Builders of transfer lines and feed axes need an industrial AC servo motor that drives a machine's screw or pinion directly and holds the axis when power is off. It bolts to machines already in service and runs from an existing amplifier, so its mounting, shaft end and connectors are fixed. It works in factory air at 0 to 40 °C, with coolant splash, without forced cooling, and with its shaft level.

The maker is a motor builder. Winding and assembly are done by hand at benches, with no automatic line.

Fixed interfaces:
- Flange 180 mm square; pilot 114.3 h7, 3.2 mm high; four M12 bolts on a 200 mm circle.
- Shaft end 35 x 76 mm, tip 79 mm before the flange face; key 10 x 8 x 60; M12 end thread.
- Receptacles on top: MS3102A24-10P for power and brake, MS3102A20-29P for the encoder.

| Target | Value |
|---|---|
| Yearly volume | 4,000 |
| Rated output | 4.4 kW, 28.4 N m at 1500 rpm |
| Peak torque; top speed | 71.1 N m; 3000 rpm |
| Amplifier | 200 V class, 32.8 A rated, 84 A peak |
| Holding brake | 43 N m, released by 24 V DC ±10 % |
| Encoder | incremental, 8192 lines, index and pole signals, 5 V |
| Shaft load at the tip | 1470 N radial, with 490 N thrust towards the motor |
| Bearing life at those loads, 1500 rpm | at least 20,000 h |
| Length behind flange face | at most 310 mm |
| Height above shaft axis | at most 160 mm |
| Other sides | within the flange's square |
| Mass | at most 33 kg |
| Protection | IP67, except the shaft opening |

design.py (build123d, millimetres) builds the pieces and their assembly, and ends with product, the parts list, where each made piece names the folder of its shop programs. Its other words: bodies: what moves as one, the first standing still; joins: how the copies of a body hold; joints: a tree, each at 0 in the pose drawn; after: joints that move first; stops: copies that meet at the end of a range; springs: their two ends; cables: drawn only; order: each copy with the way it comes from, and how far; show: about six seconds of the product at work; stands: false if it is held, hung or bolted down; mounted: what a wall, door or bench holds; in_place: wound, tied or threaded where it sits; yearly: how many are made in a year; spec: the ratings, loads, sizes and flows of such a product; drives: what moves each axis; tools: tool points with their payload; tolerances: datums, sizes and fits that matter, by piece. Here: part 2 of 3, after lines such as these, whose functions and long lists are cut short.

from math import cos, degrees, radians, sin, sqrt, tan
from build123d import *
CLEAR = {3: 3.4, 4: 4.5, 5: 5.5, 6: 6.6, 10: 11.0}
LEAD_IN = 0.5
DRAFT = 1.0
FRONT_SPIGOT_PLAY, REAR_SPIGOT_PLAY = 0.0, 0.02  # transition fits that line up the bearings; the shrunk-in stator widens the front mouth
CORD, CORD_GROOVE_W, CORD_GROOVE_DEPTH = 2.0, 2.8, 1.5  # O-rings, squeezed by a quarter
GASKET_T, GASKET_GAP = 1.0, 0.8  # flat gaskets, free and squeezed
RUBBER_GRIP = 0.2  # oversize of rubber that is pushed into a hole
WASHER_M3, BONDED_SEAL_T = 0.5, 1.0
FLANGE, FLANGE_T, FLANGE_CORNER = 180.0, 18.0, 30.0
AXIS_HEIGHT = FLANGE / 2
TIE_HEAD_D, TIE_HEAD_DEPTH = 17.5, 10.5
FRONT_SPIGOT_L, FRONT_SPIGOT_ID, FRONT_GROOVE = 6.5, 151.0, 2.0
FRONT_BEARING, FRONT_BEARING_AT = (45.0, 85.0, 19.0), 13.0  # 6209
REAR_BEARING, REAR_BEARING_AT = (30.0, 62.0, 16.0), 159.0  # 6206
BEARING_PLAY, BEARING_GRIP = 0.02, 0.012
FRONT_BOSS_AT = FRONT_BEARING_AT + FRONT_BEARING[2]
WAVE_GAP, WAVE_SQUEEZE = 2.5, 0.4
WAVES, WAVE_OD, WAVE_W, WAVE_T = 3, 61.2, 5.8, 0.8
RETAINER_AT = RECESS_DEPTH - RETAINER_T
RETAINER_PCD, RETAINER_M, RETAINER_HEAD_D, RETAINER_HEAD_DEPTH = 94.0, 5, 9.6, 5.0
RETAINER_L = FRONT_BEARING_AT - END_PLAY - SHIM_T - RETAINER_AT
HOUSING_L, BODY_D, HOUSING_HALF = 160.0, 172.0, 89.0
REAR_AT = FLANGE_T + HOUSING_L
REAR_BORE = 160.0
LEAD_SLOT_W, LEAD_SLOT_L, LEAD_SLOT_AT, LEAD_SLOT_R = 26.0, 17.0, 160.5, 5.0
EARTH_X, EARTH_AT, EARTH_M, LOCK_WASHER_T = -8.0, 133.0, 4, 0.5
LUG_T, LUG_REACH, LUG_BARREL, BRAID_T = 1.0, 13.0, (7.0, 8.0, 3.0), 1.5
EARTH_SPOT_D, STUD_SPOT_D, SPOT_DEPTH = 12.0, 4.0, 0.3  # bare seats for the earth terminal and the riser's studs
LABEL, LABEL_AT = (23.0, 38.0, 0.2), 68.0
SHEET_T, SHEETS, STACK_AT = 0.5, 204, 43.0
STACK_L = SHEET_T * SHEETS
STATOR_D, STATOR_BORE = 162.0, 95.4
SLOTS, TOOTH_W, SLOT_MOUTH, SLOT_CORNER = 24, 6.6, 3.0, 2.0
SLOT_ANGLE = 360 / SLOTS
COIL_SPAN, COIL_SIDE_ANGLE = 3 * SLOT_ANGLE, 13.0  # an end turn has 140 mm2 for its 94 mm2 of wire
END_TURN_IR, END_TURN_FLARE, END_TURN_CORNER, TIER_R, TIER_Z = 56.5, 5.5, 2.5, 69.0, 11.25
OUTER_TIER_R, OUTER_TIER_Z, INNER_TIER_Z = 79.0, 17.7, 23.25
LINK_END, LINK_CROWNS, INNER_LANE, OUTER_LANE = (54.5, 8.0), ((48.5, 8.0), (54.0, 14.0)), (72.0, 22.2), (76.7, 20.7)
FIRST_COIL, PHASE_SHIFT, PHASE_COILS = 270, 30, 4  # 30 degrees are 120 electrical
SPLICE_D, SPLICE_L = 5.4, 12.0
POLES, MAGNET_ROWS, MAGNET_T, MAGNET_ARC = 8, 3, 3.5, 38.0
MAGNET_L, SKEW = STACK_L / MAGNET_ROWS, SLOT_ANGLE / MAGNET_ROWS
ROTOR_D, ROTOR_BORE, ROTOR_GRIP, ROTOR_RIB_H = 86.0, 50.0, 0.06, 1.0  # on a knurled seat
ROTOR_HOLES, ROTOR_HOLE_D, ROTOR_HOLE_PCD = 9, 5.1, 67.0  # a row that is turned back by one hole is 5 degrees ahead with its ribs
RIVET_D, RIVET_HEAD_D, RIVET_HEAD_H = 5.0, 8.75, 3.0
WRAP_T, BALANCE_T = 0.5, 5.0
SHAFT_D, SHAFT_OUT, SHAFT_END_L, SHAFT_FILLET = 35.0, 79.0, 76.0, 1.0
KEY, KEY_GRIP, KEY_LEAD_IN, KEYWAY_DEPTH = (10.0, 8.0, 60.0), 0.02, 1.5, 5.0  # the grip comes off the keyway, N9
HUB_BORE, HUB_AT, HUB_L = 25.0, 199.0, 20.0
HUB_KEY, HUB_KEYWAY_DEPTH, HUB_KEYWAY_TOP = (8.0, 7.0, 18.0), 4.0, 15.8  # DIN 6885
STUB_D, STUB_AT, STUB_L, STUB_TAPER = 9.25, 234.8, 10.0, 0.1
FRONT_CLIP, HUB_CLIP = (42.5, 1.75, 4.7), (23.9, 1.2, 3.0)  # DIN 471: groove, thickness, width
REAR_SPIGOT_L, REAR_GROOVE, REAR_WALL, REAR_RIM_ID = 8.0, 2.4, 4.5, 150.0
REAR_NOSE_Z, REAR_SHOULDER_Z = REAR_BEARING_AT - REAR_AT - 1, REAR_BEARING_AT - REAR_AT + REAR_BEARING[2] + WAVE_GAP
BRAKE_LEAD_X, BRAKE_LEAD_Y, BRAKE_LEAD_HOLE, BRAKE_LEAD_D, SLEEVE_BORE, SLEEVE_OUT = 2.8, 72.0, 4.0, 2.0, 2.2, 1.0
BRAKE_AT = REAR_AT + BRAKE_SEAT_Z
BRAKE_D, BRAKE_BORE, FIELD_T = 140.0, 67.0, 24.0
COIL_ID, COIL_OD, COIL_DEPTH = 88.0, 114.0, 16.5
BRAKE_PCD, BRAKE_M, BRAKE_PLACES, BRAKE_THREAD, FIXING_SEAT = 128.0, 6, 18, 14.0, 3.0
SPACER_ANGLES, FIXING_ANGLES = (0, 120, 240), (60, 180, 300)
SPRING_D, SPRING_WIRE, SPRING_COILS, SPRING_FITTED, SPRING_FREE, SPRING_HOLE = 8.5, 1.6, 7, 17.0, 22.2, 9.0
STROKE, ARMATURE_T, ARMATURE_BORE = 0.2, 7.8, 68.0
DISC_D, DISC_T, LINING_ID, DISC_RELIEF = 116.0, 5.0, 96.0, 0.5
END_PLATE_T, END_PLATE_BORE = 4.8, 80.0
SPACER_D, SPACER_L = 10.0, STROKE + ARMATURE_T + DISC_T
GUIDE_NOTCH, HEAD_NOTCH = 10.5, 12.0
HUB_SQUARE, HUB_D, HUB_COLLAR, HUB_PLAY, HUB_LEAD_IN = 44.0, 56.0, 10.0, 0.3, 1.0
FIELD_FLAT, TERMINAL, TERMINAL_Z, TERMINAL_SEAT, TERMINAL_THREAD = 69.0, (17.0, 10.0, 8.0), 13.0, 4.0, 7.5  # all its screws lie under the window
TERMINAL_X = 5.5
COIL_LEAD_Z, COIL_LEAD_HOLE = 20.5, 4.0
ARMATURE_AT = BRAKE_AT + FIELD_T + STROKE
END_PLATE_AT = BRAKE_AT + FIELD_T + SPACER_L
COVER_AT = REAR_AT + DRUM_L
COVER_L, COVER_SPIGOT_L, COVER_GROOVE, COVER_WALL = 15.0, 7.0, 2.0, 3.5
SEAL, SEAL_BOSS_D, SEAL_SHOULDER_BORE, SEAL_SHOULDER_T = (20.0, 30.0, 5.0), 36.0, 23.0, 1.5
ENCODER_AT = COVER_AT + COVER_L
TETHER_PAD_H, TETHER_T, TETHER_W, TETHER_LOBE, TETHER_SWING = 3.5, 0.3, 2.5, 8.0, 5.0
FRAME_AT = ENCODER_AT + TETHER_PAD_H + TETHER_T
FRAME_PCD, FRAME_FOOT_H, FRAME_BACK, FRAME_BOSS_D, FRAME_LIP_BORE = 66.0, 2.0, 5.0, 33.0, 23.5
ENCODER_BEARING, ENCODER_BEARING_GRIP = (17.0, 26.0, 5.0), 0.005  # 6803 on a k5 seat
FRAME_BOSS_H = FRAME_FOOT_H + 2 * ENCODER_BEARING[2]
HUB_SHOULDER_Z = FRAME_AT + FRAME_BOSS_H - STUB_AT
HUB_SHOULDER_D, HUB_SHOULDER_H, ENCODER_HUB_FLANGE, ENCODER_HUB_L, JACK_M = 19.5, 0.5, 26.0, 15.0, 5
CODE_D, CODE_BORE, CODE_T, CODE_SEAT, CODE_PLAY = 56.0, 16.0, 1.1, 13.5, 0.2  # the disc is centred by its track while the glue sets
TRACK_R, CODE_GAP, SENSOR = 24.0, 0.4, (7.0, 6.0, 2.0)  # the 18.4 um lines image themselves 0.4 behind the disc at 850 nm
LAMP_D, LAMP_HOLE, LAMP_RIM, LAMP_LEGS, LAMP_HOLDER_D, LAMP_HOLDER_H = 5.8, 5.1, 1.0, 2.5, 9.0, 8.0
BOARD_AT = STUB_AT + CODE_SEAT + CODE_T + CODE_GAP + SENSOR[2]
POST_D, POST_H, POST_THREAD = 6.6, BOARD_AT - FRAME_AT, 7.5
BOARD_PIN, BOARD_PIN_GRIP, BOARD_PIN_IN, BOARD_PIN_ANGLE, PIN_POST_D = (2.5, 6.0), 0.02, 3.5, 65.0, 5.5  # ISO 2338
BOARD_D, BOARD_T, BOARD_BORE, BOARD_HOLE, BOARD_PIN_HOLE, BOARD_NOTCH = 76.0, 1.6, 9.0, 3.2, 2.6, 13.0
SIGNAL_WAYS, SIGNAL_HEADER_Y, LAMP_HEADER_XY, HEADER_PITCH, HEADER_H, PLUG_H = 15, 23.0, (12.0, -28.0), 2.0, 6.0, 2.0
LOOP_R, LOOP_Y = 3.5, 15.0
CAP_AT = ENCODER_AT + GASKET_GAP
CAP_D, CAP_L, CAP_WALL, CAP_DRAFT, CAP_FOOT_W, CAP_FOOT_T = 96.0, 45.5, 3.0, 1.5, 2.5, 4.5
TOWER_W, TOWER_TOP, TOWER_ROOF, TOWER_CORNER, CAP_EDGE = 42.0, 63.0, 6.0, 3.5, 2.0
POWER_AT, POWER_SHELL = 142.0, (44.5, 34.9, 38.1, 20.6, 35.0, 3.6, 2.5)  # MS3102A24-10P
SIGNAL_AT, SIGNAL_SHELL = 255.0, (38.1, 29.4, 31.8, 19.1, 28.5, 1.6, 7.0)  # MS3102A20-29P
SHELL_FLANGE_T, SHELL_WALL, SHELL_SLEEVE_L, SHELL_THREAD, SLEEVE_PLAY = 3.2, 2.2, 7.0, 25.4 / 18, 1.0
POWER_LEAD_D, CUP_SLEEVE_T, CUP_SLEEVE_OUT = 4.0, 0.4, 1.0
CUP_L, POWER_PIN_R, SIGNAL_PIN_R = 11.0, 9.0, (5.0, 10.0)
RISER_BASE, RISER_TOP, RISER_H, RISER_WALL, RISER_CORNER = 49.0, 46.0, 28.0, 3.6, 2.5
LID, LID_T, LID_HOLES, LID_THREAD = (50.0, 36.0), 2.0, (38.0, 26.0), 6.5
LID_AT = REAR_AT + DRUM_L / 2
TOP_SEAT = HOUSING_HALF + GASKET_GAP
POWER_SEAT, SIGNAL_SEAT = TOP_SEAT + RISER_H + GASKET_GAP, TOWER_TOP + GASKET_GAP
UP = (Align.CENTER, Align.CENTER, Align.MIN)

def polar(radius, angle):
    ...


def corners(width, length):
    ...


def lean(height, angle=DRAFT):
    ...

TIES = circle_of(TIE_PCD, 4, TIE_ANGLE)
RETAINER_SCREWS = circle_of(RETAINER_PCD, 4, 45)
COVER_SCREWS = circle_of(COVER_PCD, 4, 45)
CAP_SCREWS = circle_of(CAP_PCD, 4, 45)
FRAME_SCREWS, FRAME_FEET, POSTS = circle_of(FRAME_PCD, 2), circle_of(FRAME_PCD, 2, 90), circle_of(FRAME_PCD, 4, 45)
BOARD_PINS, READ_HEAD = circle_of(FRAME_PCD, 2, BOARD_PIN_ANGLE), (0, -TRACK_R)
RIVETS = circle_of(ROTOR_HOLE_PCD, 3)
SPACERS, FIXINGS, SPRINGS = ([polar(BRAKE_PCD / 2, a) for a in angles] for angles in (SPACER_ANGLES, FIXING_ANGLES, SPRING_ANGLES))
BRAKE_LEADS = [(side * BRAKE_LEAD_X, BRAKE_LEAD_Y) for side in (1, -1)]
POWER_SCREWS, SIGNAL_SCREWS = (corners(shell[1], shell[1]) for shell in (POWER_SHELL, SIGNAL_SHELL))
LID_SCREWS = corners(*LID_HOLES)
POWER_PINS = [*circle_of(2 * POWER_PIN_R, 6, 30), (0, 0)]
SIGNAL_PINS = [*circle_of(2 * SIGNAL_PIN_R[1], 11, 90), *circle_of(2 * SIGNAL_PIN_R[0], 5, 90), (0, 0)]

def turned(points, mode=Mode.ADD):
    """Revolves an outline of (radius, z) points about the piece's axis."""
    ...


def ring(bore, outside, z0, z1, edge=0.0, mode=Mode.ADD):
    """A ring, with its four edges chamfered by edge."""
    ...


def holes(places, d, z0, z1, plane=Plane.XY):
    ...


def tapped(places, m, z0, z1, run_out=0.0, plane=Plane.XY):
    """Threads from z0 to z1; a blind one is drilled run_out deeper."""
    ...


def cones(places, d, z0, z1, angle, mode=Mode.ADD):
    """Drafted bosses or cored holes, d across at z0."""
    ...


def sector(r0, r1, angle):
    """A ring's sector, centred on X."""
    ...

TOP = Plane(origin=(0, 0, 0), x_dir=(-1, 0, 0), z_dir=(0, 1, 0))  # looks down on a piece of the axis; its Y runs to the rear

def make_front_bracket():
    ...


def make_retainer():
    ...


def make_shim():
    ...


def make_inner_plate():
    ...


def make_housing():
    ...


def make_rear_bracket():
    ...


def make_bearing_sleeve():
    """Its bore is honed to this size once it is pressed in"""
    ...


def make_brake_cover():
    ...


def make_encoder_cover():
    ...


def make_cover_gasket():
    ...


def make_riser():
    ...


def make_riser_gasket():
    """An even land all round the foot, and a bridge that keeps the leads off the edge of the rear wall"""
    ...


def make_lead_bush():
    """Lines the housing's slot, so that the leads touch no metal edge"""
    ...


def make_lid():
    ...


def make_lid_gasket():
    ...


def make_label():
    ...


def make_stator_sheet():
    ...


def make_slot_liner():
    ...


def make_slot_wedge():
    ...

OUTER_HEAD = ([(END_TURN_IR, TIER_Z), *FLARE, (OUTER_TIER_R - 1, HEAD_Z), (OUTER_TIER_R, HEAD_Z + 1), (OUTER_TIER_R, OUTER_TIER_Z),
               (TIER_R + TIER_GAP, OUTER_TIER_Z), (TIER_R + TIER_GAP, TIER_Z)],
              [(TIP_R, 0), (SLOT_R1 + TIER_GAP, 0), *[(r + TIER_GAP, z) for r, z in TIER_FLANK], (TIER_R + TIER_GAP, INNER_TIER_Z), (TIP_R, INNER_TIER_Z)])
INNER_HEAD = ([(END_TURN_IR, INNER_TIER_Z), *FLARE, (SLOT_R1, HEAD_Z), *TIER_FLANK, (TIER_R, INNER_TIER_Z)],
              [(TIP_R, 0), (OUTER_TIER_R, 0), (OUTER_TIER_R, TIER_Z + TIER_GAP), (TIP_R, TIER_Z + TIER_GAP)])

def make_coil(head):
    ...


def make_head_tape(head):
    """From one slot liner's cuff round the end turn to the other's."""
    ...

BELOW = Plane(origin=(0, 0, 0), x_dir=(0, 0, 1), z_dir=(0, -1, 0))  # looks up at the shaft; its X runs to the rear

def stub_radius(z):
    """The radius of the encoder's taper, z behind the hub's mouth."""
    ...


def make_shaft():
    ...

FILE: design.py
def make_key():
    with BuildPart() as key:
        with BuildSketch(BELOW):
            SlotOverall(2 * KEY[2], KEY[0])
            split(bisect_by=Plane.YZ)
        extrude(amount=KEY[1])
        chamfer(key.edges().group_by(Axis.Y)[0].sort_by(Axis.Z)[0], KEY_LEAD_IN)
    return key.part


def make_hub_key():
    with BuildPart() as key:
        with BuildSketch(BELOW):
            SlotOverall(HUB_KEY[2], HUB_KEY[0])
        extrude(amount=HUB_KEY[1])
    return key.part


def make_rotor_sheet():
    rib = sector(ROTOR_D / 2 - 1, ROTOR_D / 2 + ROTOR_RIB_H, 360 / POLES - MAGNET_ARC - 0.4)
    with BuildPart() as sheet:
        with BuildSketch():
            Circle(ROTOR_D / 2)
            with PolarLocations(0, POLES, 180 / POLES):
                add(rib)
            Circle(ROTOR_BORE / 2, mode=Mode.SUBTRACT)
            with PolarLocations(ROTOR_HOLE_PCD / 2, ROTOR_HOLES):
                Circle(ROTOR_HOLE_D / 2, mode=Mode.SUBTRACT)
        extrude(amount=SHEET_T)
    return sheet.part


def make_magnet():
    with BuildPart() as magnet:
        extrude(sector(ROTOR_D / 2, ROTOR_D / 2 + MAGNET_T, MAGNET_ARC), MAGNET_L - 0.2)
    return magnet.part


def make_magnet_wrap():
    with BuildPart() as wrap:
        ring(ROTOR_D + 2 * MAGNET_T, ROTOR_D + 2 * (MAGNET_T + WRAP_T), 0, STACK_L)
    return wrap.part


def make_balance_ring():
    with BuildPart() as balance:
        ring(ROTOR_BORE, ROTOR_D, 0, BALANCE_T, LEAD_IN)
        holes(RIVETS, ROTOR_HOLE_D, 0, BALANCE_T)
    return balance.part


# ---------------------------------------------------------------- brake

def make_field_body():
    with BuildPart() as body:
        ring(BRAKE_BORE, BRAKE_D, 0, FIELD_T, LEAD_IN)
        ring(COIL_ID, COIL_OD, FIELD_T - COIL_DEPTH, FIELD_T, mode=Mode.SUBTRACT)
        holes(SPRINGS, SPRING_HOLE, FIELD_T, FIELD_T + STROKE - SPRING_FITTED)
        holes(FIXINGS, CLEAR[BRAKE_M], 0, FIELD_T)
        with BuildSketch(Plane.XY.offset(FIELD_T)):
            with PolarLocations(BRAKE_PCD / 2 + 5, len(FIXING_ANGLES), FIXING_ANGLES[0]):
                SlotCenterToCenter(10, HEAD_NOTCH)
        extrude(amount=-FIXING_SEAT, mode=Mode.SUBTRACT)
        tapped(SPACERS, BRAKE_M, FIELD_T, FIELD_T - BRAKE_THREAD, 3)
        # flat and thread for the terminal block, and the way out for the coil's leads
        split(bisect_by=TOP.offset(FIELD_FLAT), keep=Keep.BOTTOM)
        tapped([(0, TERMINAL_Z)], 3, FIELD_FLAT, FIELD_FLAT - TERMINAL_THREAD, 1.5, TOP)
        holes([(0, COIL_LEAD_Z)], COIL_LEAD_HOLE, FIELD_FLAT, COIL_OD / 2 - 1, TOP)
    return body.part


def make_brake_coil():
    with BuildPart() as winding:
        ring(COIL_ID + 0.1, COIL_OD - 0.1, 0, COIL_DEPTH - 1, LEAD_IN)
    return winding.part


def make_brake_spring():
    with BuildPart() as spring:
        ring(SPRING_D - 2 * SPRING_WIRE, SPRING_D, 0, SPRING_FITTED)
    return spring.part


def brake_plate(bore, notches):
    """A ring of the brake's size, with (angles, width) notches that end round the screw circle."""
    with BuildSketch() as plate:
        Circle(BRAKE_D / 2)
        Circle(bore / 2, mode=Mode.SUBTRACT)
        for angles, width in notches:
            with PolarLocations(BRAKE_PCD / 2 + 5, len(angles), angles[0]):
                SlotCenterToCenter(10, width, mode=Mode.SUBTRACT)
    return plate.sketch


def make_armature():
    with BuildPart() as armature:
        extrude(brake_plate(ARMATURE_BORE, [(SPACER_ANGLES, GUIDE_NOTCH), (FIXING_ANGLES, HEAD_NOTCH)]), ARMATURE_T)
    return armature.part


def make_end_plate():
    with BuildPart() as plate:
        extrude(brake_plate(END_PLATE_BORE, [(FIXING_ANGLES, HEAD_NOTCH)]), END_PLATE_T)
        holes(SPACERS, CLEAR[BRAKE_M], 0, END_PLATE_T)
    return plate.part


def make_spacer():
    with BuildPart() as spacer:
        ring(CLEAR[BRAKE_M], SPACER_D, 0, SPACER_L)
        chamfer(spacer.edges().group_by(Axis.Z)[-1].sort_by(SortBy.LENGTH)[-1], LEAD_IN)
    return spacer.part


def hub_square(play):
    with BuildSketch() as square:
        Rectangle(HUB_SQUARE + play, HUB_SQUARE + play)
        Circle(HUB_D / 2 + play, mode=Mode.INTERSECT)
    return square.sketch


def make_friction_disc():
    inner, outer = LINING_ID / 2, DISC_D / 2
    with BuildPart() as disc:
        turned([(0, DISC_RELIEF), (inner - 1, DISC_RELIEF), (inner, 0), (outer, 0), (outer - lean(DISC_T), DISC_T), (inner, DISC_T),
                (inner - 1, DISC_T - DISC_RELIEF), (0, DISC_T - DISC_RELIEF)])
        extrude(hub_square(HUB_PLAY), DISC_T, taper=-DRAFT, mode=Mode.SUBTRACT)
        chamfer(disc.faces().filter_by(Plane.XY).group_by(Axis.Z)[1][0].inner_wires()[0].edges(), LEAD_IN)
    return disc.part


def make_brake_hub():
    with BuildPart() as hub:
        ring(HUB_BORE, HUB_D, 0, HUB_L, LEAD_IN)
        with BuildSketch(Plane.XY.offset(HUB_COLLAR)):
            Circle(HUB_D)
            Rectangle(HUB_SQUARE, HUB_SQUARE, mode=Mode.SUBTRACT)
        extrude(amount=HUB_L, mode=Mode.SUBTRACT)
        chamfer(hub.edges().filter_by(GeomType.LINE).group_by(Axis.Z)[-1], HUB_LEAD_IN)
        with BuildSketch():
            Rectangle(HUB_KEY[0], HUB_KEYWAY_TOP, align=(Align.CENTER, Align.MAX))
        extrude(amount=HUB_L, mode=Mode.SUBTRACT)
    return hub.part


def make_terminal_block():
    with BuildPart() as block:
        Box(*TERMINAL, align=UP)
        with Locations((0, 0, TERMINAL_SEAT)):
            Box(6.2, TERMINAL[1], TERMINAL[2], align=UP, mode=Mode.SUBTRACT)
        holes([(0, 0)], CLEAR[3], 0, TERMINAL_SEAT)
        holes([(side * TERMINAL_X, y) for side in (1, -1) for y in (2.5, -2.5)], 3.2, TERMINAL[2], TERMINAL[2] - 2)
    return block.part


# ---------------------------------------------------------------- encoder

def make_tether():
    """A ring with two holes for the encoder's feet and, across them, two slots that trim the pole signals."""
    arcs = [Edge.make_circle(FRAME_PCD / 2, start_angle=angle - TETHER_SWING, end_angle=angle + TETHER_SWING) for angle in (0, 180)]
    with BuildPart() as tether:
        with BuildSketch() as outline:
            Circle((FRAME_PCD + TETHER_W) / 2)
            Circle((FRAME_PCD - TETHER_W) / 2, mode=Mode.SUBTRACT)
            with Locations(*FRAME_FEET):
                Circle(TETHER_LOBE / 2)
            for arc in arcs:
                SlotArc(arc, TETHER_LOBE)
            fillet([v for v in outline.vertices() if abs(abs(2 * v.center().length - FRAME_PCD) - TETHER_W) < 0.01], 1.5)
            for arc in arcs:
                SlotArc(arc, CLEAR[3], mode=Mode.SUBTRACT)
        extrude(amount=TETHER_T)
        holes(FRAME_FEET, CLEAR[3], 0, TETHER_T)
    return tether.part


def encoder_frame_body():
    """A plate of the board's outline, with feet in front, and bearing boss, lamp holder and posts behind."""
    with BuildPart() as frame:
        with BuildSketch(Plane.XY.offset(FRAME_FOOT_H)):
            add(board_outline())
        extrude(amount=FRAME_BACK - FRAME_FOOT_H, taper=3)
        cones(FRAME_FEET, TETHER_LOBE, FRAME_FOOT_H, 0, 4)
        cones([(0, 0)], FRAME_BOSS_D, FRAME_FOOT_H, 0, 4)
        cones([(0, 0)], FRAME_BOSS_D, FRAME_BACK, FRAME_BOSS_H, 2)
        cones([READ_HEAD], LAMP_HOLDER_D, FRAME_BACK, LAMP_HOLDER_H, 4)
        for places, d in ((POSTS, POST_D), (BOARD_PINS, PIN_POST_D)):
            cones(places, d + 2 * lean(POST_H - FRAME_BACK, 2), FRAME_BACK, POST_H, 2)
    return frame.part


def make_encoder_frame():
    seat, lip = (ENCODER_BEARING[1] + BEARING_PLAY) / 2, FRAME_LIP_BORE / 2
    with BuildPart() as frame:
        add(encoder_frame_body())
        turned([(0, 0), (lip, 0), (lip, FRAME_FOOT_H), (seat, FRAME_FOOT_H), (seat, FRAME_BOSS_H - LEAD_IN), (seat + LEAD_IN, FRAME_BOSS_H), (0, FRAME_BOSS_H)], Mode.SUBTRACT)
        holes([READ_HEAD], LAMP_HOLE, 0, LAMP_HOLDER_H)
        holes(BOARD_PINS, BOARD_PIN[0] - BOARD_PIN_GRIP, POST_H, POST_H - BOARD_PIN_IN - 1)
        tapped(FRAME_FEET, 3, 0, FRAME_BACK)
        tapped(POSTS, 3, POST_H, POST_H - POST_THREAD, 1.5)
    return frame.part


def make_encoder_hub():
    """Its screw passes a larger thread, in which a jack screw frees the taper."""
    body, shoulder, flange, spigot = (ENCODER_BEARING[0] + ENCODER_BEARING_GRIP) / 2, HUB_SHOULDER_D / 2, ENCODER_HUB_FLANGE / 2, (CODE_BORE - CODE_PLAY) / 2
    floor, step = STUB_L + 1, HUB_SHOULDER_Z + HUB_SHOULDER_H
    with BuildPart() as hub:
        turned([(0, floor), (stub_radius(floor), floor), (stub_radius(0.3), 0.3), (stub_radius(0) + 0.3, 0), (body - LEAD_IN, 0), (body, LEAD_IN), (body, HUB_SHOULDER_Z),
                (shoulder, HUB_SHOULDER_Z), (shoulder, step), (flange, step), (flange, CODE_SEAT), (spigot, CODE_SEAT),
                (spigot, ENCODER_HUB_L - 0.3), (spigot - 0.3, ENCODER_HUB_L), (0, ENCODER_HUB_L)])
        tapped([(0, 0)], JACK_M, ENCODER_HUB_L, floor)
    return hub.part


def make_code_disc():
    with BuildPart() as disc:
        ring(CODE_BORE, CODE_D, 0, CODE_T)
    return disc.part


def board_outline():
    """Round, with a notch over each of the screws that hold the tether on the brake cover."""
    with BuildSketch() as outline:
        Circle(BOARD_D / 2)
        with PolarLocations(FRAME_PCD / 2 + 5, 2):
            SlotCenterToCenter(10, BOARD_NOTCH, mode=Mode.SUBTRACT)
    return outline.sketch


def make_encoder_board():
    with BuildPart() as board:
        extrude(board_outline(), BOARD_T)
        for places, d in ((POSTS, BOARD_HOLE), (BOARD_PINS, BOARD_PIN_HOLE), ([(0, 0)], BOARD_BORE)):
            holes(places, d, 0, BOARD_T)
    return board.part


def make_sensor():
    with BuildPart() as sensor:
        Box(*SENSOR, align=UP)
    return sensor.part


def make_lamp():
    with BuildPart() as lamp:
        Cylinder(LAMP_D / 2, LAMP_RIM, align=UP)
        Cylinder(2.5, 6.1, align=UP)
        with Locations((0, 0, 6.1)):
            Sphere(2.5)
        with Locations((1.25, 0, -LAMP_LEGS), (-1.25, 0, -LAMP_LEGS)):
            Box(0.5, 0.5, LAMP_LEGS, align=UP)
    return lamp.part


def make_header(ways):
    """JST PH header, shrouded and keyed."""
    length = (ways - 1) * HEADER_PITCH
    with BuildPart() as header:
        Box(length + 3.9, 4.5, HEADER_H, align=UP)
        with Locations((0, 0, 1.5)):
            Box(length + 2.9, 3.5, HEADER_H, align=UP, mode=Mode.SUBTRACT)
            with Locations((0, 2, 0)):
                Box(1.2, 1, HEADER_H, align=UP, mode=Mode.SUBTRACT)
    return header.part


def make_plug(ways):
    length = (ways - 1) * HEADER_PITCH
    with BuildPart() as plug:
        with Locations((0, 0, 1.5)):
            Box(length + 2.9, 3.5, HEADER_H - 1.5, align=UP)
            with Locations((0, 2, 0)):
                Box(1.2, 0.5, HEADER_H - 1.5, align=UP)
        with Locations((0, 0, HEADER_H)):
            Box(length + 3.9, 4.5, PLUG_H, align=UP)
    return plug.part


# ---------------------------------------------------------------- standard parts

def make_shell(flange, pitch, barrel, length, sleeve):
    """Its coupling thread is drawn as rings"""
    top, inside = SHELL_FLANGE_T + length, barrel / 2 - SHELL_WALL
    crests = [SHELL_FLANGE_T + 2.5 + k * SHELL_THREAD for k in range(int((length - 4) / SHELL_THREAD))]
    thread = [p for z in crests for p in ((barrel / 2, z), (barrel / 2 - 0.6, z + 0.4 * SHELL_THREAD), (barrel / 2, z + 0.8 * SHELL_THREAD))]
    with BuildPart() as shell:
        with BuildSketch():
            RectangleRounded(flange, flange, 3)
            Circle(inside, mode=Mode.SUBTRACT)
        extrude(amount=SHELL_FLANGE_T)
        turned([(inside, -SHELL_SLEEVE_L), (sleeve / 2, -SHELL_SLEEVE_L), (sleeve / 2, SHELL_FLANGE_T), (barrel / 2, SHELL_FLANGE_T), *thread,
                (barrel / 2, top - 0.8), (barrel / 2 - 0.8, top), (inside + 0.4, top), (inside, top - 0.4)])
        # polarising key
        with Locations(Pos(*polar(inside, 30), 2 * SHELL_FLANGE_T) * Rot(0, 0, 30)):
            Box(2.4, 2.4, top - 2 * SHELL_FLANGE_T - 1, align=UP)
        holes(corners(pitch, pitch), CLEAR[3], 0, SHELL_FLANGE_T)
    return shell.part


def make_insert(shell, pins):
    with BuildPart() as insert:
        with Locations((0, 0, -SHELL_SLEEVE_L)):
            Cylinder(shell[2] / 2 - SHELL_WALL, SHELL_SLEEVE_L + 2 * SHELL_FLANGE_T, align=UP)
        holes(pins, shell[5], -SHELL_SLEEVE_L, 2 * SHELL_FLANGE_T)
    return insert.part


def make_pin(shell):
    with BuildPart() as pin:
        with Locations((0, 0, -CUP_L)):
            Cylinder(shell[5] / 2, CUP_L + SHELL_FLANGE_T + shell[3] - shell[6], align=UP)
        fillet(pin.edges().sort_by(Axis.Z)[-1], 0.45 * shell[5])
    return pin.part


def make_shell_gasket(shell):
    with BuildPart() as gasket:
        with BuildSketch():
            RectangleRounded(shell[0], shell[0], 3)
            Circle(shell[4] / 2 + 0.2, mode=Mode.SUBTRACT)
        extrude(amount=GASKET_T)
        holes(corners(shell[1], shell[1]), CLEAR[3], 0, GASKET_T)
    return gasket.part


def make_earth_lug():
    """Ring terminal with a flat barrel for the braid."""
    with BuildPart() as lug:
        with BuildSketch():
            Circle(4.75)
            Rectangle(LUG_REACH, LUG_BARREL[1] - 1, align=(Align.MIN, Align.CENTER))
            Circle(2.15, mode=Mode.SUBTRACT)
        extrude(amount=LUG_T)
        with Locations((LUG_REACH - LUG_BARREL[0] / 2, 0, 0)):
            Box(*LUG_BARREL, align=UP)
    return lug.part


def make_lead_sleeve():
    with BuildPart() as sleeve:
        ring(SLEEVE_BORE, BRAKE_LEAD_HOLE + RUBBER_GRIP, 0, REAR_WALL + SLEEVE_OUT)
    return sleeve.part


def make_cup_sleeve():
    """Shrunk over a solder cup and the end of its lead's insulation."""
    cup, wire, top = POWER_SHELL[5] / 2, POWER_LEAD_D / 2 + 0.1, CUP_L - SHELL_SLEEVE_L
    with BuildPart() as sleeve:
        turned([(cup, top), (cup, 0), (wire, 0), (wire, -CUP_SLEEVE_OUT), (wire + CUP_SLEEVE_T, -CUP_SLEEVE_OUT), (wire + CUP_SLEEVE_T, 0.5),
                (cup + CUP_SLEEVE_T, 1), (cup + CUP_SLEEVE_T, top)])
    return sleeve.part


def make_splice():
    with BuildPart() as splice:
        ring(POWER_LEAD_D, SPLICE_D, -SPLICE_L / 2, SPLICE_L / 2)
    return splice.part


def bearing_rings(bore, outside, width):
    """Inner ring with its raceway, and outer ring with the ball track and the seals."""
    inner_r, seal_r, mid = (bore + 0.32 * (outside - bore)) / 2, (outside - 0.27 * (outside - bore)) / 2, width / 2
    unit = min(1, width / 16)
    seal, edge = 0.5 * unit, 0.8 * unit
    track = lambda r: [(r, mid - 4 * unit), (r - 2 * unit, mid - 1.5 * unit), (r - 2 * unit, mid + 1.5 * unit), (r, mid + 4 * unit)]
    with BuildPart() as inner:
        turned([(bore / 2 + unit, 0), (inner_r, 0), *track(inner_r), (inner_r, width), (bore / 2 + unit, width), (bore / 2, width - unit), (bore / 2, unit)])
    with BuildPart() as outer:
        turned([(seal_r, 0), (seal_r, seal), (inner_r + 0.02, seal), *track(inner_r + 0.02), (inner_r + 0.02, width - seal), (seal_r, width - seal), (seal_r, width),
                (outside / 2 - edge, width), (outside / 2, width - edge), (outside / 2, edge), (outside / 2 - edge, 0)])
    return inner.part, outer.part


def make_wave_washer():
    swing = (WAVE_GAP + WAVE_SQUEEZE - WAVE_T) / 2
    edges = [Edge.make_spline([Vector(*polar(r, a), swing * (1 - cos(radians(WAVES * a)))) for a in range(0, 360, 15)], periodic=True)
             for r in (WAVE_OD / 2 - WAVE_W, WAVE_OD / 2)]
    with BuildPart() as washer:
        add(Solid.extrude(Face.make_surface_from_curves(*edges), (0, 0, WAVE_T)))
    return washer.part


def make_circlip(groove, thickness, width):
    eyes = [(side * (0.6 * width + 0.8), groove / 2 + 0.65 * width) for side in (1, -1)]
    with BuildPart() as clip:
        with BuildSketch():
            with Locations((0, -width / 4)):
                Circle(groove / 2 + 0.75 * width)
            with Locations(*eyes):
                Circle(0.65 * width)
            Circle(groove / 2, mode=Mode.SUBTRACT)
            Rectangle(1.6, groove, align=(Align.CENTER, Align.MIN), mode=Mode.SUBTRACT)
        extrude(amount=thickness)
        holes(eyes, width / 2, 0, thickness)
    return clip.part


def make_o_ring(bore):
    with BuildPart() as o_ring:
        Torus((bore + CORD) / 2, CORD / 2)
    return o_ring.part


def make_shaft_seal():
    bore, outside, width = SEAL[0] / 2, (SEAL[1] + RUBBER_GRIP) / 2, SEAL[2]
    with BuildPart() as seal:
        turned([(outside, 0), (outside, width), (bore + 0.8, width), (bore - 0.15, 1.5), (bore + 0.5, 0.5), (bore + 1.8, 0.5), (bore + 1.8, width - 1.2),
                (outside - 1.2, width - 1.2), (outside - 1.2, 0)])
    return seal.part


def shank(m, length):
    tip = 0.12 * m if m < 10 else 0.6
    turned([(0, 0), (m / 2, 0), (m / 2, tip - length), (m / 2 - tip, -length), (0, -length)])


def socket(across, top, depth):
    with BuildSketch(Plane.XY.offset(top)) as hexagon:
        RegularPolygon(across / 2, 6, major_radius=False)
    extrude(hexagon.sketch, -depth, mode=Mode.SUBTRACT)


def make_cap_screw(m, length):
    head, key = {3: (5.5, 2.5), 4: (7, 3), 5: (8.5, 4), 6: (10, 5), 10: (16, 8)}[m]
    with BuildPart() as screw:
        turned([(0, 0), (head / 2, 0), (head / 2, 0.9 * m), (head / 2 - 0.09 * m, m), (0, m)])
        shank(m, length)
        socket(key, m, 0.55 * m)
    return screw.part


def make_button_screw(length):
    with BuildPart() as screw:
        turned([(0, 0), (5.25, 0), (5.25, 0.5), (4.75, 1.3), (3.7, 2.5), (2.4, 3.3), (0, 3.3)])
        shank(BRAKE_M, length)
        socket(4, 3.3, 2.1)
    return screw.part


def make_pan_screw(m, length):
    head, height = {3: (5.6, 2.4), 4: (8, 3.1)}[m]
    with BuildPart() as screw:
        Cylinder(head / 2, height, align=UP)
        fillet(screw.edges().sort_by(Axis.Z)[-1], 0.55 * height)
        shank(m, length)
        with BuildSketch(Plane.XY.offset(height)):
            Rectangle(0.52 * head, 0.13 * head)
            Rectangle(0.13 * head, 0.52 * head)
        extrude(amount=-0.6 * height, mode=Mode.SUBTRACT)
    return screw.part


def make_dowel(d, length):
    with BuildPart() as dowel:
        Cylinder(d / 2, length, align=UP)
        chamfer(dowel.edges().filter_by(GeomType.CIRCLE), d / 10)
    return dowel.part


def make_rivet(length):
    with BuildPart() as rivet:
        with BuildSketch(Plane.XZ) as section:
            with BuildLine():
                for z, way in ((0, 1), (-length, -1)):
                    TangentArc((0, z + way * RIVET_HEAD_H), (RIVET_HEAD_D / 2, z), tangent=(1, 0))
                Polyline((RIVET_HEAD_D / 2, 0), (RIVET_D / 2, 0), (RIVET_D / 2, -length), (RIVET_HEAD_D / 2, -length))
                Line((0, RIVET_HEAD_H), (0, -length - RIVET_HEAD_H))
            make_face()
        revolve(section.sketch, Axis.Z)
    return rivet.part


def make_washer(bore, outside, thickness):
    with BuildPart() as washer:
        ring(bore, outside, 0, thickness)
    return washer.part


# ---------------------------------------------------------------- assembly

AXIS = Plane(origin=(0, 0, AXIS_HEIGHT), x_dir=(-1, 0, 0), z_dir=(0, 1, 0)).location
FLIP = Rot(180, 0, 0)
FRONT, REAR, ABOVE, UNDER = (0, -1, 0), (0, 1, 0), (0, 0, 1), (0, 0, -1)


def on_axis(station, place=(0, 0), angle=0.0):
    return AXIS * Pos(*place, station) * Rot(0, 0, angle)


def on_top(height, station, place=(0, 0)):
    return Pos(place[0], station + place[1], AXIS_HEIGHT + height)


def point(x, station, height):
    return [x, station, AXIS_HEIGHT + height]


STACK_MID, STACK_END = STACK_AT + STACK_L / 2, STACK_AT + STACK_L
SHEET_STATIONS = [STACK_END - (k + 1) * SHEET_T for k in range(SHEETS)]
SLOT_ANGLES = [SLOT_ANGLE * (k + 0.5) for k in range(SLOTS)]
OUTER_COILS, INNER_COILS = range(0, 360, 60), range(30, 360, 60)
ROW_SHEETS = SHEETS // MAGNET_ROWS
MAGNETS = [(row, row * SKEW + pole * 360 / POLES) for row in range(MAGNET_ROWS) for pole in range(POLES)]
HEAD_ENDS = [(STACK_AT, FLIP), (STACK_END, Pos())]
ENCODER_BEARING_STATIONS = [FRAME_AT + FRAME_FOOT_H + k * ENCODER_BEARING[2] for k in range(2)]
EARTH_SEAT = HOUSING_HALF - SPOT_DEPTH + LOCK_WASHER_T
# A phase lead: colour, pin; its place (x, station, height) and slope in the slot; its lane, with the angles at which it enters it and is spliced
PHASES = [("white", 1, (2, 162, 87), (0.2, 0.8), INNER_LANE, 104, 205),
          ("blue", 0, (6, 161, 83.5), (0.6, 0.8), OUTER_LANE, 103.5, 235),
          ("red", 2, (-7.5, 160, 86), (0, 0.7), INNER_LANE, 69, -15)]
WAVE_AT = REAR_BEARING_AT + REAR_BEARING[2]
SQUEEZE = (GASKET_T - GASKET_GAP) / 2

if __name__ == "__main__":
    stator_sheet, rotor_sheet, liner, wedge = make_stator_sheet(), make_rotor_sheet(), make_slot_liner(), make_slot_wedge()
    outer_coil, inner_coil, magnet, balance_ring = make_coil(OUTER_HEAD), make_coil(INNER_HEAD), make_magnet(), make_balance_ring()

    outer_tape, inner_tape, splice, cup_sleeve = make_head_tape(OUTER_HEAD), make_head_tape(INNER_HEAD), make_splice(), make_cup_sleeve()
    rivet, board_pin = make_rivet(STACK_L + 2 * BALANCE_T), make_dowel(*BOARD_PIN)
    front_inner, front_outer = bearing_rings(*FRONT_BEARING)
    rear_inner, rear_outer = bearing_rings(*REAR_BEARING)
    encoder_inner, encoder_outer = bearing_rings(*ENCODER_BEARING)
    spring, spacer, sleeve, power_pin, signal_pin = make_brake_spring(), make_spacer(), make_lead_sleeve(), make_pin(POWER_SHELL), make_pin(SIGNAL_SHELL)
    flange_screw, rear_screw, retainer_screw = make_cap_screw(10, 30), make_cap_screw(10, 60), make_cap_screw(5, 35)
    brake_screw, plate_screw, cover_screw, cap_screw = make_cap_screw(6, 30), make_button_screw(30), make_cap_screw(4, 35), make_cap_screw(4, 12)
    long_screw, screw_12, screw_10, screw_8, screw_5 = (make_pan_screw(3, length) for length in (40, 12, 10, 8, 5))
    washer, seal_washer, small_seal_washer = make_washer(3.2, 7, WASHER_M3), make_washer(4.5, 9, BONDED_SEAL_T), make_washer(3.6, 7.5, BONDED_SEAL_T)
    large_ring = make_o_ring(STATOR_D - 2 * CORD_GROOVE_DEPTH)
    washer_seats = ([on_top(POWER_SEAT + SHELL_FLANGE_T, POWER_AT, p) for p in POWER_SCREWS] + [on_top(TOP_SEAT + LID_T, LID_AT, p) for p in LID_SCREWS]
                    + [on_axis(FRAME_AT, p) for p in FRAME_SCREWS])
    screw_seats = [seat * Pos(0, 0, WASHER_M3) for seat in washer_seats]
    sealed_seats = ([on_axis(ENCODER_AT, p) for p in COVER_SCREWS] + [on_axis(CAP_AT + CAP_FOOT_T, p) for p in CAP_SCREWS]
                    + [on_top(SIGNAL_SEAT + SHELL_FLANGE_T, SIGNAL_AT, p) for p in SIGNAL_SCREWS])
    assembly = Compound(children=[
        on_axis(FLANGE_T) * make_housing(),  # Housing-1
        on_axis(0) * make_front_bracket(),  # Front bracket-1
        on_axis(RETAINER_AT) * make_retainer(),  # Retainer-1
        on_axis(RETAINER_AT + RETAINER_L) * make_shim(),  # Shim-1
        on_axis(FRONT_BOSS_AT) * make_inner_plate(),  # Inner plate-1
        on_axis(REAR_AT) * make_rear_bracket(),  # Rear bracket-1
        on_axis(REAR_AT + REAR_NOSE_Z) * make_bearing_sleeve(),  # Bearing sleeve-1
        on_axis(COVER_AT) * make_brake_cover(),  # Brake cover-1
        on_axis(CAP_AT) * make_encoder_cover(),  # Encoder cover-1
        on_axis(ENCODER_AT - SQUEEZE) * make_cover_gasket(),  # Cover gasket-1
        on_top(TOP_SEAT, POWER_AT) * make_riser(),  # Riser-1
        on_top(HOUSING_HALF - SQUEEZE, POWER_AT) * make_riser_gasket(),  # Riser gasket-1
        on_top(TOP_SEAT, LID_AT) * make_lid(),  # Lid-1
        on_top(HOUSING_HALF - SQUEEZE, LID_AT) * make_lid_gasket(),  # Lid gasket-1
        on_top(HOUSING_HALF, LABEL_AT) * make_label(),  # Rating label-1
        *[on_axis(station) * stator_sheet for station in SHEET_STATIONS],  # Stator sheet
        *[on_axis(STACK_MID, angle=a) * liner for a in SLOT_ANGLES],  # Slot liner
        *[on_axis(STACK_MID, angle=a) * wedge for a in SLOT_ANGLES],  # Slot wedge
        *[on_axis(STACK_MID, angle=a) * outer_coil for a in OUTER_COILS],  # Outer stator coil
        *[on_axis(STACK_MID, angle=a) * inner_coil for a in INNER_COILS],  # Inner stator coil
        *[on_axis(station, angle=a) * turn * outer_tape for a in OUTER_COILS for station, turn in HEAD_ENDS],  # Outer coil tape
        *[on_axis(station, angle=a) * turn * inner_tape for a in INNER_COILS for station, turn in HEAD_ENDS],  # Inner coil tape
        *[on_axis(STACK_END + behind, polar(radius, a), a) * Rot(90, 0, 0) * splice for *_, (radius, behind), _, a in PHASES],  # Phase splice
        on_axis(0) * make_shaft(),  # Shaft-1
        on_axis(-SHAFT_OUT, (0, KEYWAY_DEPTH - SHAFT_D / 2)) * make_key(),  # Key-1
        *[on_axis(STACK_AT + k * SHEET_T, angle=k // ROW_SHEETS * (SKEW - 360 / POLES)) * rotor_sheet for k in range(SHEETS)],  # Rotor sheet
        *[on_axis(station) * balance_ring for station in (STACK_AT - BALANCE_T, STACK_END)],  # Balance ring
        *[on_axis(STACK_END + BALANCE_T, p) * rivet for p in RIVETS],  # Rotor rivet
        *[on_axis(STACK_AT + row * MAGNET_L + 0.1, angle=a) * magnet for row, a in MAGNETS],  # Rotor magnet
        on_axis(STACK_AT) * make_magnet_wrap(),  # Magnet wrap-1
        on_axis(FRONT_BEARING_AT) * front_inner,  # Front bearing inner ring-1
        on_axis(FRONT_BEARING_AT) * front_outer,  # Front bearing outer ring-1
        on_axis(REAR_BEARING_AT) * rear_inner,  # Rear bearing inner ring-1
        on_axis(REAR_BEARING_AT) * rear_outer,  # Rear bearing outer ring-1
        on_axis(FRONT_BEARING_AT - FRONT_CLIP[1]) * make_circlip(*FRONT_CLIP),  # Bearing circlip-1
        on_axis(WAVE_AT - WAVE_SQUEEZE / 2) * make_wave_washer(),  # Wave washer-1
        on_axis(BRAKE_AT) * make_field_body(),  # Brake field body-1
        on_axis(BRAKE_AT + FIELD_T - COIL_DEPTH) * make_brake_coil(),  # Brake coil-1
        *[on_axis(ARMATURE_AT - SPRING_FITTED, p) * spring for p in SPRINGS],  # Brake spring
        on_axis(ARMATURE_AT) * make_armature(),  # Brake armature-1
        on_axis(ARMATURE_AT + ARMATURE_T) * make_friction_disc(),  # Friction disc-1
        on_axis(END_PLATE_AT) * make_end_plate(),  # Brake end plate-1
        *[on_axis(BRAKE_AT + FIELD_T, p) * spacer for p in SPACERS],  # Brake spacer
        on_axis(HUB_AT) * make_brake_hub(),  # Brake hub-1
        on_axis(HUB_AT + HUB_L / 2, (0, HUB_KEYWAY_DEPTH - HUB_BORE / 2)) * make_hub_key(),  # Hub key-1
        on_axis(HUB_AT + HUB_L) * make_circlip(*HUB_CLIP),  # Hub circlip-1
        on_top(FIELD_FLAT, BRAKE_AT + TERMINAL_Z) * make_terminal_block(),  # Brake terminal block-1
        on_axis(ENCODER_AT - SEAL[2]) * make_shaft_seal(),  # Shaft seal-1
        on_axis(FRAME_AT - TETHER_T) * make_tether(),  # Encoder tether-1
        on_axis(FRAME_AT) * make_encoder_frame(),  # Encoder frame-1
        *[on_axis(station) * encoder_inner for station in ENCODER_BEARING_STATIONS],  # Encoder bearing inner ring
        *[on_axis(station) * encoder_outer for station in ENCODER_BEARING_STATIONS],  # Encoder bearing outer ring
        on_axis(FRAME_AT + FRAME_FOOT_H - LAMP_RIM, READ_HEAD) * make_lamp(),  # Encoder lamp-1
        *[on_axis(BOARD_AT - BOARD_PIN_IN, p) * board_pin for p in BOARD_PINS],  # Board pin
        on_axis(STUB_AT) * make_encoder_hub(),  # Encoder hub-1
        on_axis(STUB_AT + CODE_SEAT) * make_code_disc(),  # Code disc-1
        on_axis(BOARD_AT) * make_encoder_board(),  # Encoder board-1
        on_axis(BOARD_AT - SENSOR[2], READ_HEAD) * make_sensor(),  # Encoder sensor-1
        on_axis(BOARD_AT + BOARD_T, (0, SIGNAL_HEADER_Y)) * make_header(SIGNAL_WAYS),  # Signal header-1
        on_axis(BOARD_AT + BOARD_T, (0, SIGNAL_HEADER_Y)) * make_plug(SIGNAL_WAYS),  # Signal plug-1
        on_axis(BOARD_AT + BOARD_T, LAMP_HEADER_XY) * make_header(2),  # Lamp header-1
        on_axis(BOARD_AT + BOARD_T, LAMP_HEADER_XY) * make_plug(2),  # Lamp plug-1
        on_top(POWER_SEAT, POWER_AT) * make_shell(*POWER_SHELL[:5]),  # Power receptacle-1
        on_top(POWER_SEAT, POWER_AT) * make_insert(POWER_SHELL, POWER_PINS),  # Power insert-1
        *[on_top(POWER_SEAT, POWER_AT, p) * power_pin for p in POWER_PINS],  # Power pin
        *[on_top(POWER_SEAT - CUP_L, POWER_AT, POWER_PINS[pin]) * cup_sleeve for _, pin, *_ in PHASES],  # Cup sleeve
        on_top(POWER_SEAT - GASKET_GAP - SQUEEZE, POWER_AT) * make_shell_gasket(POWER_SHELL),  # Power gasket-1
        on_top(SIGNAL_SEAT, SIGNAL_AT) * make_shell(*SIGNAL_SHELL[:5]),  # Encoder receptacle-1
        on_top(SIGNAL_SEAT, SIGNAL_AT) * make_insert(SIGNAL_SHELL, SIGNAL_PINS),  # Encoder insert-1
        *[on_top(SIGNAL_SEAT, SIGNAL_AT, p) * signal_pin for p in SIGNAL_PINS],  # Encoder pin
        on_top(TOWER_TOP - SQUEEZE, SIGNAL_AT) * make_shell_gasket(SIGNAL_SHELL),  # Encoder gasket-1
        on_top(EARTH_SEAT - LOCK_WASHER_T, EARTH_AT, (EARTH_X, 0)) * make_washer(4.3, 8, LOCK_WASHER_T),  # Earth washer-1
        on_top(EARTH_SEAT, EARTH_AT, (EARTH_X, 0)) * make_earth_lug(),  # Earth terminal-1
        on_top(EARTH_SEAT + LUG_T, EARTH_AT, (EARTH_X, 0)) * make_pan_screw(EARTH_M, 8),  # Earth screw-1
        on_top(HOUSING_HALF, LEAD_SLOT_AT) * make_lead_bush(),  # Lead bush-1
        *[on_axis(REAR_AT - REAR_SPIGOT_L, p) * sleeve for p in BRAKE_LEADS],  # Lead sleeve
        on_axis(FLANGE_T + FRONT_GROOVE + CORD_GROOVE_W / 2) * large_ring,  # Large O-ring-1
        on_axis(COVER_AT - COVER_GROOVE - CORD_GROOVE_W / 2) * large_ring,  # Large O-ring-2
        on_axis(REAR_AT - REAR_GROOVE - CORD_GROOVE_W / 2) * make_o_ring(REAR_BORE - 2 * CORD_GROOVE_DEPTH),  # Small O-ring-1
        *[on_axis(TIE_HEAD_DEPTH, p) * FLIP * flange_screw for p in TIES],  # Flange screw
        *[on_axis(COVER_AT, p) * rear_screw for p in TIES],  # Rear screw
        *[on_axis(RETAINER_AT + RETAINER_HEAD_DEPTH, p) * FLIP * retainer_screw for p in RETAINER_SCREWS],  # Retainer screw
        *[on_axis(BRAKE_AT + FIELD_T - FIXING_SEAT, p) * brake_screw for p in FIXINGS],  # Brake screw
        *[on_axis(END_PLATE_AT + END_PLATE_T, p) * plate_screw for p in SPACERS],  # End plate screw
        *[seat * seal_washer for seat in sealed_seats[:8]],  # Sealing washer
        *[seat * small_seal_washer for seat in sealed_seats[8:]],  # Small sealing washer
        *[seat * Pos(0, 0, BONDED_SEAL_T) * cover_screw for seat in sealed_seats[:4]],  # Brake cover screw
        *[seat * Pos(0, 0, BONDED_SEAL_T) * cap_screw for seat in sealed_seats[4:8]],  # Encoder cover screw
        *[seat * Pos(0, 0, BONDED_SEAL_T) * screw_12 for seat in sealed_seats[8:]],  # Receptacle screw
        *[seat * washer for seat in washer_seats],  # Washer
        *[seat * long_screw for seat in screw_seats[:4]],  # Riser screw
        *[seat * screw_8 for seat in screw_seats[4:8]],  # Lid screw
        *[seat * screw_8 for seat in screw_seats[8:]],  # Frame screw
        *[on_axis(FRAME_AT - TETHER_T, p) * FLIP * screw_5 for p in FRAME_FEET],  # Tether screw
        on_top(FIELD_FLAT + TERMINAL_SEAT, BRAKE_AT + TERMINAL_Z) * screw_10,  # Terminal screw-1
        *[on_axis(BOARD_AT + BOARD_T, p) * screw_8 for p in POSTS],  # Board screw
        on_axis(STUB_AT + ENCODER_HUB_L) * cap_screw,  # Taper screw-1
    ])


def copies(name, count, first=1):
    return [f"{name}-{k}" for k in range(first, first + count)]


def made(folder, material, finish, **more):
    return {"folder": folder, "material": material, "finish": finish, **more}


def bought(name, finish, material=None, grams=None, **more):
    return {"bought": name, "finish": finish, **({"material": material} if material else {}), **({"grams": grams} if grams else {}), **more}


def put(names, way, travel):
    return {"put": [names] if isinstance(names, str) else names, "from": way, "travel": travel}


def lead(d, colour, *stops):
    return {"d": d, "finish": f"{colour} plastic", "through": [["frame", place, way] for place, way in stops]}


def round_winding(radius, behind, angle, turn=1, outward=0.0, rearward=0.0):
    """A place on a circle behind the stack, and the way along that circle, sloping outward and rearward."""
    x, height = polar(radius, angle)
    across, up = polar(1, angle)
    return point(-x, STACK_END + behind, height), [turn * up - outward * across, rearward, turn * across + outward * up]


def link(colour, start, end):
    """An arch inside the end turns, from one coil's side to another's; neighbours bow different ways, and so pass each other."""
    crown = LINK_CROWNS[int(start // PHASE_SHIFT) % 2]
    half = LINK_END[0] * radians(end - start) / 2
    out, back = (2 * (c - e) / half for c, e in zip(crown, LINK_END))
    return lead(POWER_LEAD_D, colour, round_winding(*LINK_END, start, 1, out, back), round_winding(*crown, (start + end) / 2), round_winding(*LINK_END, end, 1, -out, -back))


def coil_sides(phase):
    """The angles at which the current enters and leaves each coil of a phase; all twelve are passed the same way round."""
    centres = [FIRST_COIL + phase * PHASE_SHIFT + k * 360 / PHASE_COILS for k in range(PHASE_COILS)]
    return [(centre - COIL_SPAN / 2, centre + COIL_SPAN / 2) for centre in centres]


def power_cup(pin):
    return point(POWER_PINS[pin][0], POWER_AT + POWER_PINS[pin][1], POWER_SEAT - CUP_L), UNDER


def phase_leads(phase, colour, pin, in_slot, slope, lane, enters, spliced):
    """From the pin through the slot, half round the end turns and through its splice to the first coil; then the links to the other three."""
    sides, turn, half = coil_sides(phase), 1 if spliced > enters else -1, degrees(SPLICE_L / 2 / lane[0])
    start = sides[0][0] - 360 * (turn < 0)
    along = [enters + (spliced - turn * half - enters) * k / 4 for k in range(5)] + [spliced + turn * half]
    radius, behind = (TIER_R + POWER_LEAD_D / 2, lane[1] - 2) if lane == INNER_LANE else (lane[0] - 1, OUTER_TIER_Z + POWER_LEAD_D / 2)
    return [lead(POWER_LEAD_D, colour, power_cup(pin), (point(*in_slot), [*slope, -1]), *[round_winding(*lane, a, turn) for a in along],
                 round_winding(radius, behind, start, turn)),
            *[link(colour, leaves, next_enters) for (_, leaves), (next_enters, _) in zip(sides, sides[1:])]]


def earth_braid(pin):
    """Folded once, so that the receptacle lifts aside for the driver."""
    bend, low, fold = 3 * BRAID_T, EARTH_SEAT + LUG_BARREL[2] / 2, RISER_BASE / 2 - RISER_WALL - 3 * BRAID_T - 2.5
    x, right, left = POWER_PINS[pin][0], (1, 0, 0), (-1, 0, 0)
    stops = [(EARTH_X + LUG_REACH, low, right), (fold, low, right), (fold + bend, low + bend, ABOVE), (fold, low + 2 * bend, left),
             (x + bend, low + 2 * bend, left), (x, low + 3 * bend, ABOVE), (x, POWER_SEAT - CUP_L, ABOVE)]
    return lead(BRAID_T, "green", *[(point(across, EARTH_AT, height), way) for across, height, way in stops])


def signal_lead(way, pin, colour):
    """With a loop, so that the cover comes off far enough to pull the plug."""
    x, (pin_x, pin_y), plug_at = (way - (SIGNAL_WAYS - 1) / 2) * HEADER_PITCH, SIGNAL_PINS[pin], BOARD_AT + BOARD_T + HEADER_H + PLUG_H
    down, up = plug_at + LOOP_R, plug_at + 3 * LOOP_R
    return lead(1, colour, (point(x, plug_at, SIGNAL_HEADER_Y), REAR), (point(x, down, SIGNAL_HEADER_Y - LOOP_R), UNDER), (point(x, down, -LOOP_Y), UNDER),
                (point(x, down + LOOP_R, -LOOP_Y - LOOP_R), REAR), (point(x, up, -LOOP_Y), ABOVE), (point(x, up, SIGNAL_HEADER_Y), ABOVE),
                (point(pin_x, SIGNAL_AT + pin_y, SIGNAL_SEAT - CUP_L), ABOVE))


def lamp_lead(side, colour):
    """From the lamp's leg, in front of the tether and round the encoder's rim to its plug."""
    (x, y), plug_at = (side * HEADER_PITCH / 2 - LAMP_HEADER_XY[0], LAMP_HEADER_XY[1]), BOARD_AT + BOARD_T + HEADER_H + PLUG_H
    legs_at, rim, slant = FRAME_AT + FRAME_FOOT_H - LAMP_RIM - LAMP_LEGS, -sqrt((BOARD_D / 2 + 1.5) ** 2 - x ** 2), (-1, 0, -1)
    return lead(1, colour, (point(side * 1.25, legs_at, -TRACK_R), slant), (point(x + 3, legs_at, rim + 3), slant), (point(x, legs_at + 4, rim), REAR),
                (point(x, plug_at, rim), REAR), (point(x, plug_at + (y - rim) / 2, (y + rim) / 2), ABOVE), (point(x, plug_at, y), FRONT))


def brake_leads(side, pin, low):
    """Under the phase leads at x = low, through the slot and its sleeve to the terminal block; then the coil's own lead."""
    x, clamp, block_at = side * BRAKE_LEAD_X, side * TERMINAL_X, BRAKE_AT + TERMINAL_Z
    return [lead(BRAKE_LEAD_D, "black", power_cup(pin), (point(low, LEAD_SLOT_AT - 8, HOUSING_HALF + 3), [0, 3, -1]), (point(x, LEAD_SLOT_AT + 4, BRAKE_LEAD_Y + 4), [0, 0.5, -1]),
                 (point(x, REAR_AT - REAR_SPIGOT_L + 1, BRAKE_LEAD_Y), REAR), (point(x, REAR_AT, BRAKE_LEAD_Y), REAR), (point(clamp, block_at - TERMINAL[1] / 2, BRAKE_LEAD_Y), REAR)),
            lead(1, "black", (point(clamp, block_at + TERMINAL[1] / 2, BRAKE_LEAD_Y + 3), REAR), (point(side * 1.2, BRAKE_AT + COIL_LEAD_Z + 0.7, FIELD_FLAT), UNDER),
                 (point(side * 1.2, BRAKE_AT + COIL_LEAD_Z, COIL_OD / 2), UNDER))]


STATOR_SHEETS, ROTOR_SHEETS = copies("Stator sheet", SHEETS), copies("Rotor sheet", SHEETS)
LINERS, WEDGES, ROTOR_MAGNETS = copies("Slot liner", SLOTS), copies("Slot wedge", SLOTS), copies("Rotor magnet", len(MAGNETS))
OUTER, INNER, BRAKE_SPRINGS = copies("Outer stator coil", 6), copies("Inner stator coil", 6), copies("Brake spring", len(SPRINGS))
OUTER_TAPES, INNER_TAPES, CUP_SLEEVES = copies("Outer coil tape", 2 * len(OUTER)), copies("Inner coil tape", 2 * len(INNER)), copies("Cup sleeve", len(PHASES))
ENCODER_INNERS, ENCODER_OUTERS = copies("Encoder bearing inner ring", 2), copies("Encoder bearing outer ring", 2)
STAR = [coil_sides(phase)[-1][1] for phase in range(len(PHASES))]
SIGNAL_COLOURS = ["red", "black", *[colour for pair in ("blue", "yellow", "green", "orange", "brown", "purple") for colour in (pair, "white")], "grey"]
POWER_RECEPTACLE = ["Power receptacle-1", "Power insert-1", *copies("Power pin", len(POWER_PINS))]
SIGNAL_RECEPTACLE = ["Encoder receptacle-1", "Encoder insert-1", *copies("Encoder pin", len(SIGNAL_PINS))]
POWER_NAME, SIGNAL_NAME = (f"receptacle {size}, conductive black zinc shell" for size in ("MS3102A24-10P, 7 pins, 46 A 500 V", "MS3102A20-29P, 17 pins, 13 A"))
TAPE_NAME, ENCODER_BEARING_NAME = "glass cloth tape 0.13 x {}, class H, half lapped and varnished", "ball bearing 6803-ZZ P5 17x26x5, one of a preloaded matched pair"
WIRE_NAME = "enamelled copper wire 8 x 1.0 mm class F, 13 turns of the 200 V 32.8 A motor winding"
STATOR_SEAT, REAR_SEAT = [0, -STATOR_D / 2, HOUSING_L / 2], [0, -REAR_BORE / 2, HOUSING_L - REAR_SPIGOT_L]
FRONT_LAND = [(STATOR_D - FRONT_SPIGOT_PLAY) / 2, 0, FLANGE_T + FRONT_GROOVE + CORD_GROOVE_W + LEAD_IN]
REAR_LANDS = [[(REAR_BORE - REAR_SPIGOT_PLAY) / 2, 0, z] for z in (-REAR_GROOVE - CORD_GROOVE_W - LEAD_IN, -REAR_GROOVE / 2)]
BLACK = "#2a2a2c paint"
YELLOW_ZINC = "brass"  # steel with yellow passivated zinc

product = {
    "name": "AC servo motor 4.4 kW with holding brake",
    "yearly": 4000,
    "pieces": {
        "Housing": made("housing", "aluminium 6063-T6", BLACK),
        "Front bracket": made("front_bracket", "cast iron", "steel", inside=BLACK),  # its sides and the ring in its bright face are black too
        "Retainer": made("retainer", "aluminium A380", "aluminium"),
        "Shim": made("shim", "steel DC01", "steel"),
        "Inner plate": made("inner_plate", "mild steel S235", "zinc steel"),
        "Rear bracket": made("rear_bracket", "aluminium A380", BLACK),
        "Bearing sleeve": made("bearing_sleeve", "steel C45", "steel"),
        "Brake cover": made("brake_cover", "aluminium A380", BLACK),
        "Encoder cover": made("encoder_cover", "aluminium A380", BLACK),
        "Cover gasket": made("cover_gasket", "rubber NBR", "black rubber"),
        "Riser": made("riser", "aluminium A380", BLACK),
        "Riser gasket": made("riser_gasket", "rubber NBR", "black rubber"),  # 50 Shore A
        "Lead bush": made("lead_bush", "rubber NBR", "black rubber"),
        "Lid": made("lid", "steel DC01", BLACK),
        "Lid gasket": made("lid_gasket", "rubber NBR", "black rubber"),
        "Stator sheet": made("stator_sheet", "electrical steel M400-50A", "steel"),
        "Shaft": made("shaft", "steel C45", "steel"),
        "Rotor sheet": made("rotor_sheet", "electrical steel M400-50A", "steel"),
        "Balance ring": made("balance_ring", "aluminium 6061-T6", "aluminium"),
        "Brake field body": made("field_body", "mild steel S235", "zinc steel"),
        "Brake spring": made("brake_spring", "spring steel", "steel"),
        "Brake armature": made("armature", "mild steel S235", "blackened steel"),
        "Friction disc": made("friction_disc", "bakelite", "#6b4a2b plastic"),  # phenolic friction compound
        "Brake end plate": made("end_plate", "mild steel S235", "blackened steel"),
        "Brake spacer": made("spacer", "free-cutting steel 11SMnPb30", "steel"),
        "Brake hub": made("brake_hub", "steel C45", "blackened steel"),
        "Encoder tether": made("encoder_tether", "stainless spring steel 301", "steel", flexible=True),
        "Encoder frame": made("encoder_frame", "aluminium A380", "aluminium"),
        "Encoder hub": made("encoder_hub", "free-cutting steel 11SMnPb30", "steel"),
        "Encoder board": made("encoder_board", "FR4", "green plastic"),
        "Rating label": bought("self-adhesive foil label 38 x 23", "aluminium", "aluminium", 0.5),
        # liners, wedges, coils and wrap are cut or wound in the motor shop from bought paper, strip, wire and tape
        "Slot liner": bought("formed slot liner, aramid paper 0.25", "#efe6c8 plastic", "aramid paper", 1.2),
        "Slot wedge": bought("slot wedge, glass epoxy 1.4", "#c9b458 plastic", "glass epoxy", 1.8),
        "Outer stator coil": bought(WIRE_NAME, "copper", "copper", 275),
        "Inner stator coil": bought(WIRE_NAME.replace("13 turns", "13 long turns"), "copper", "copper", 275),
        "Outer coil tape": bought(TAPE_NAME.format(12), "#efe6c8 plastic", "glass epoxy", 1.8),
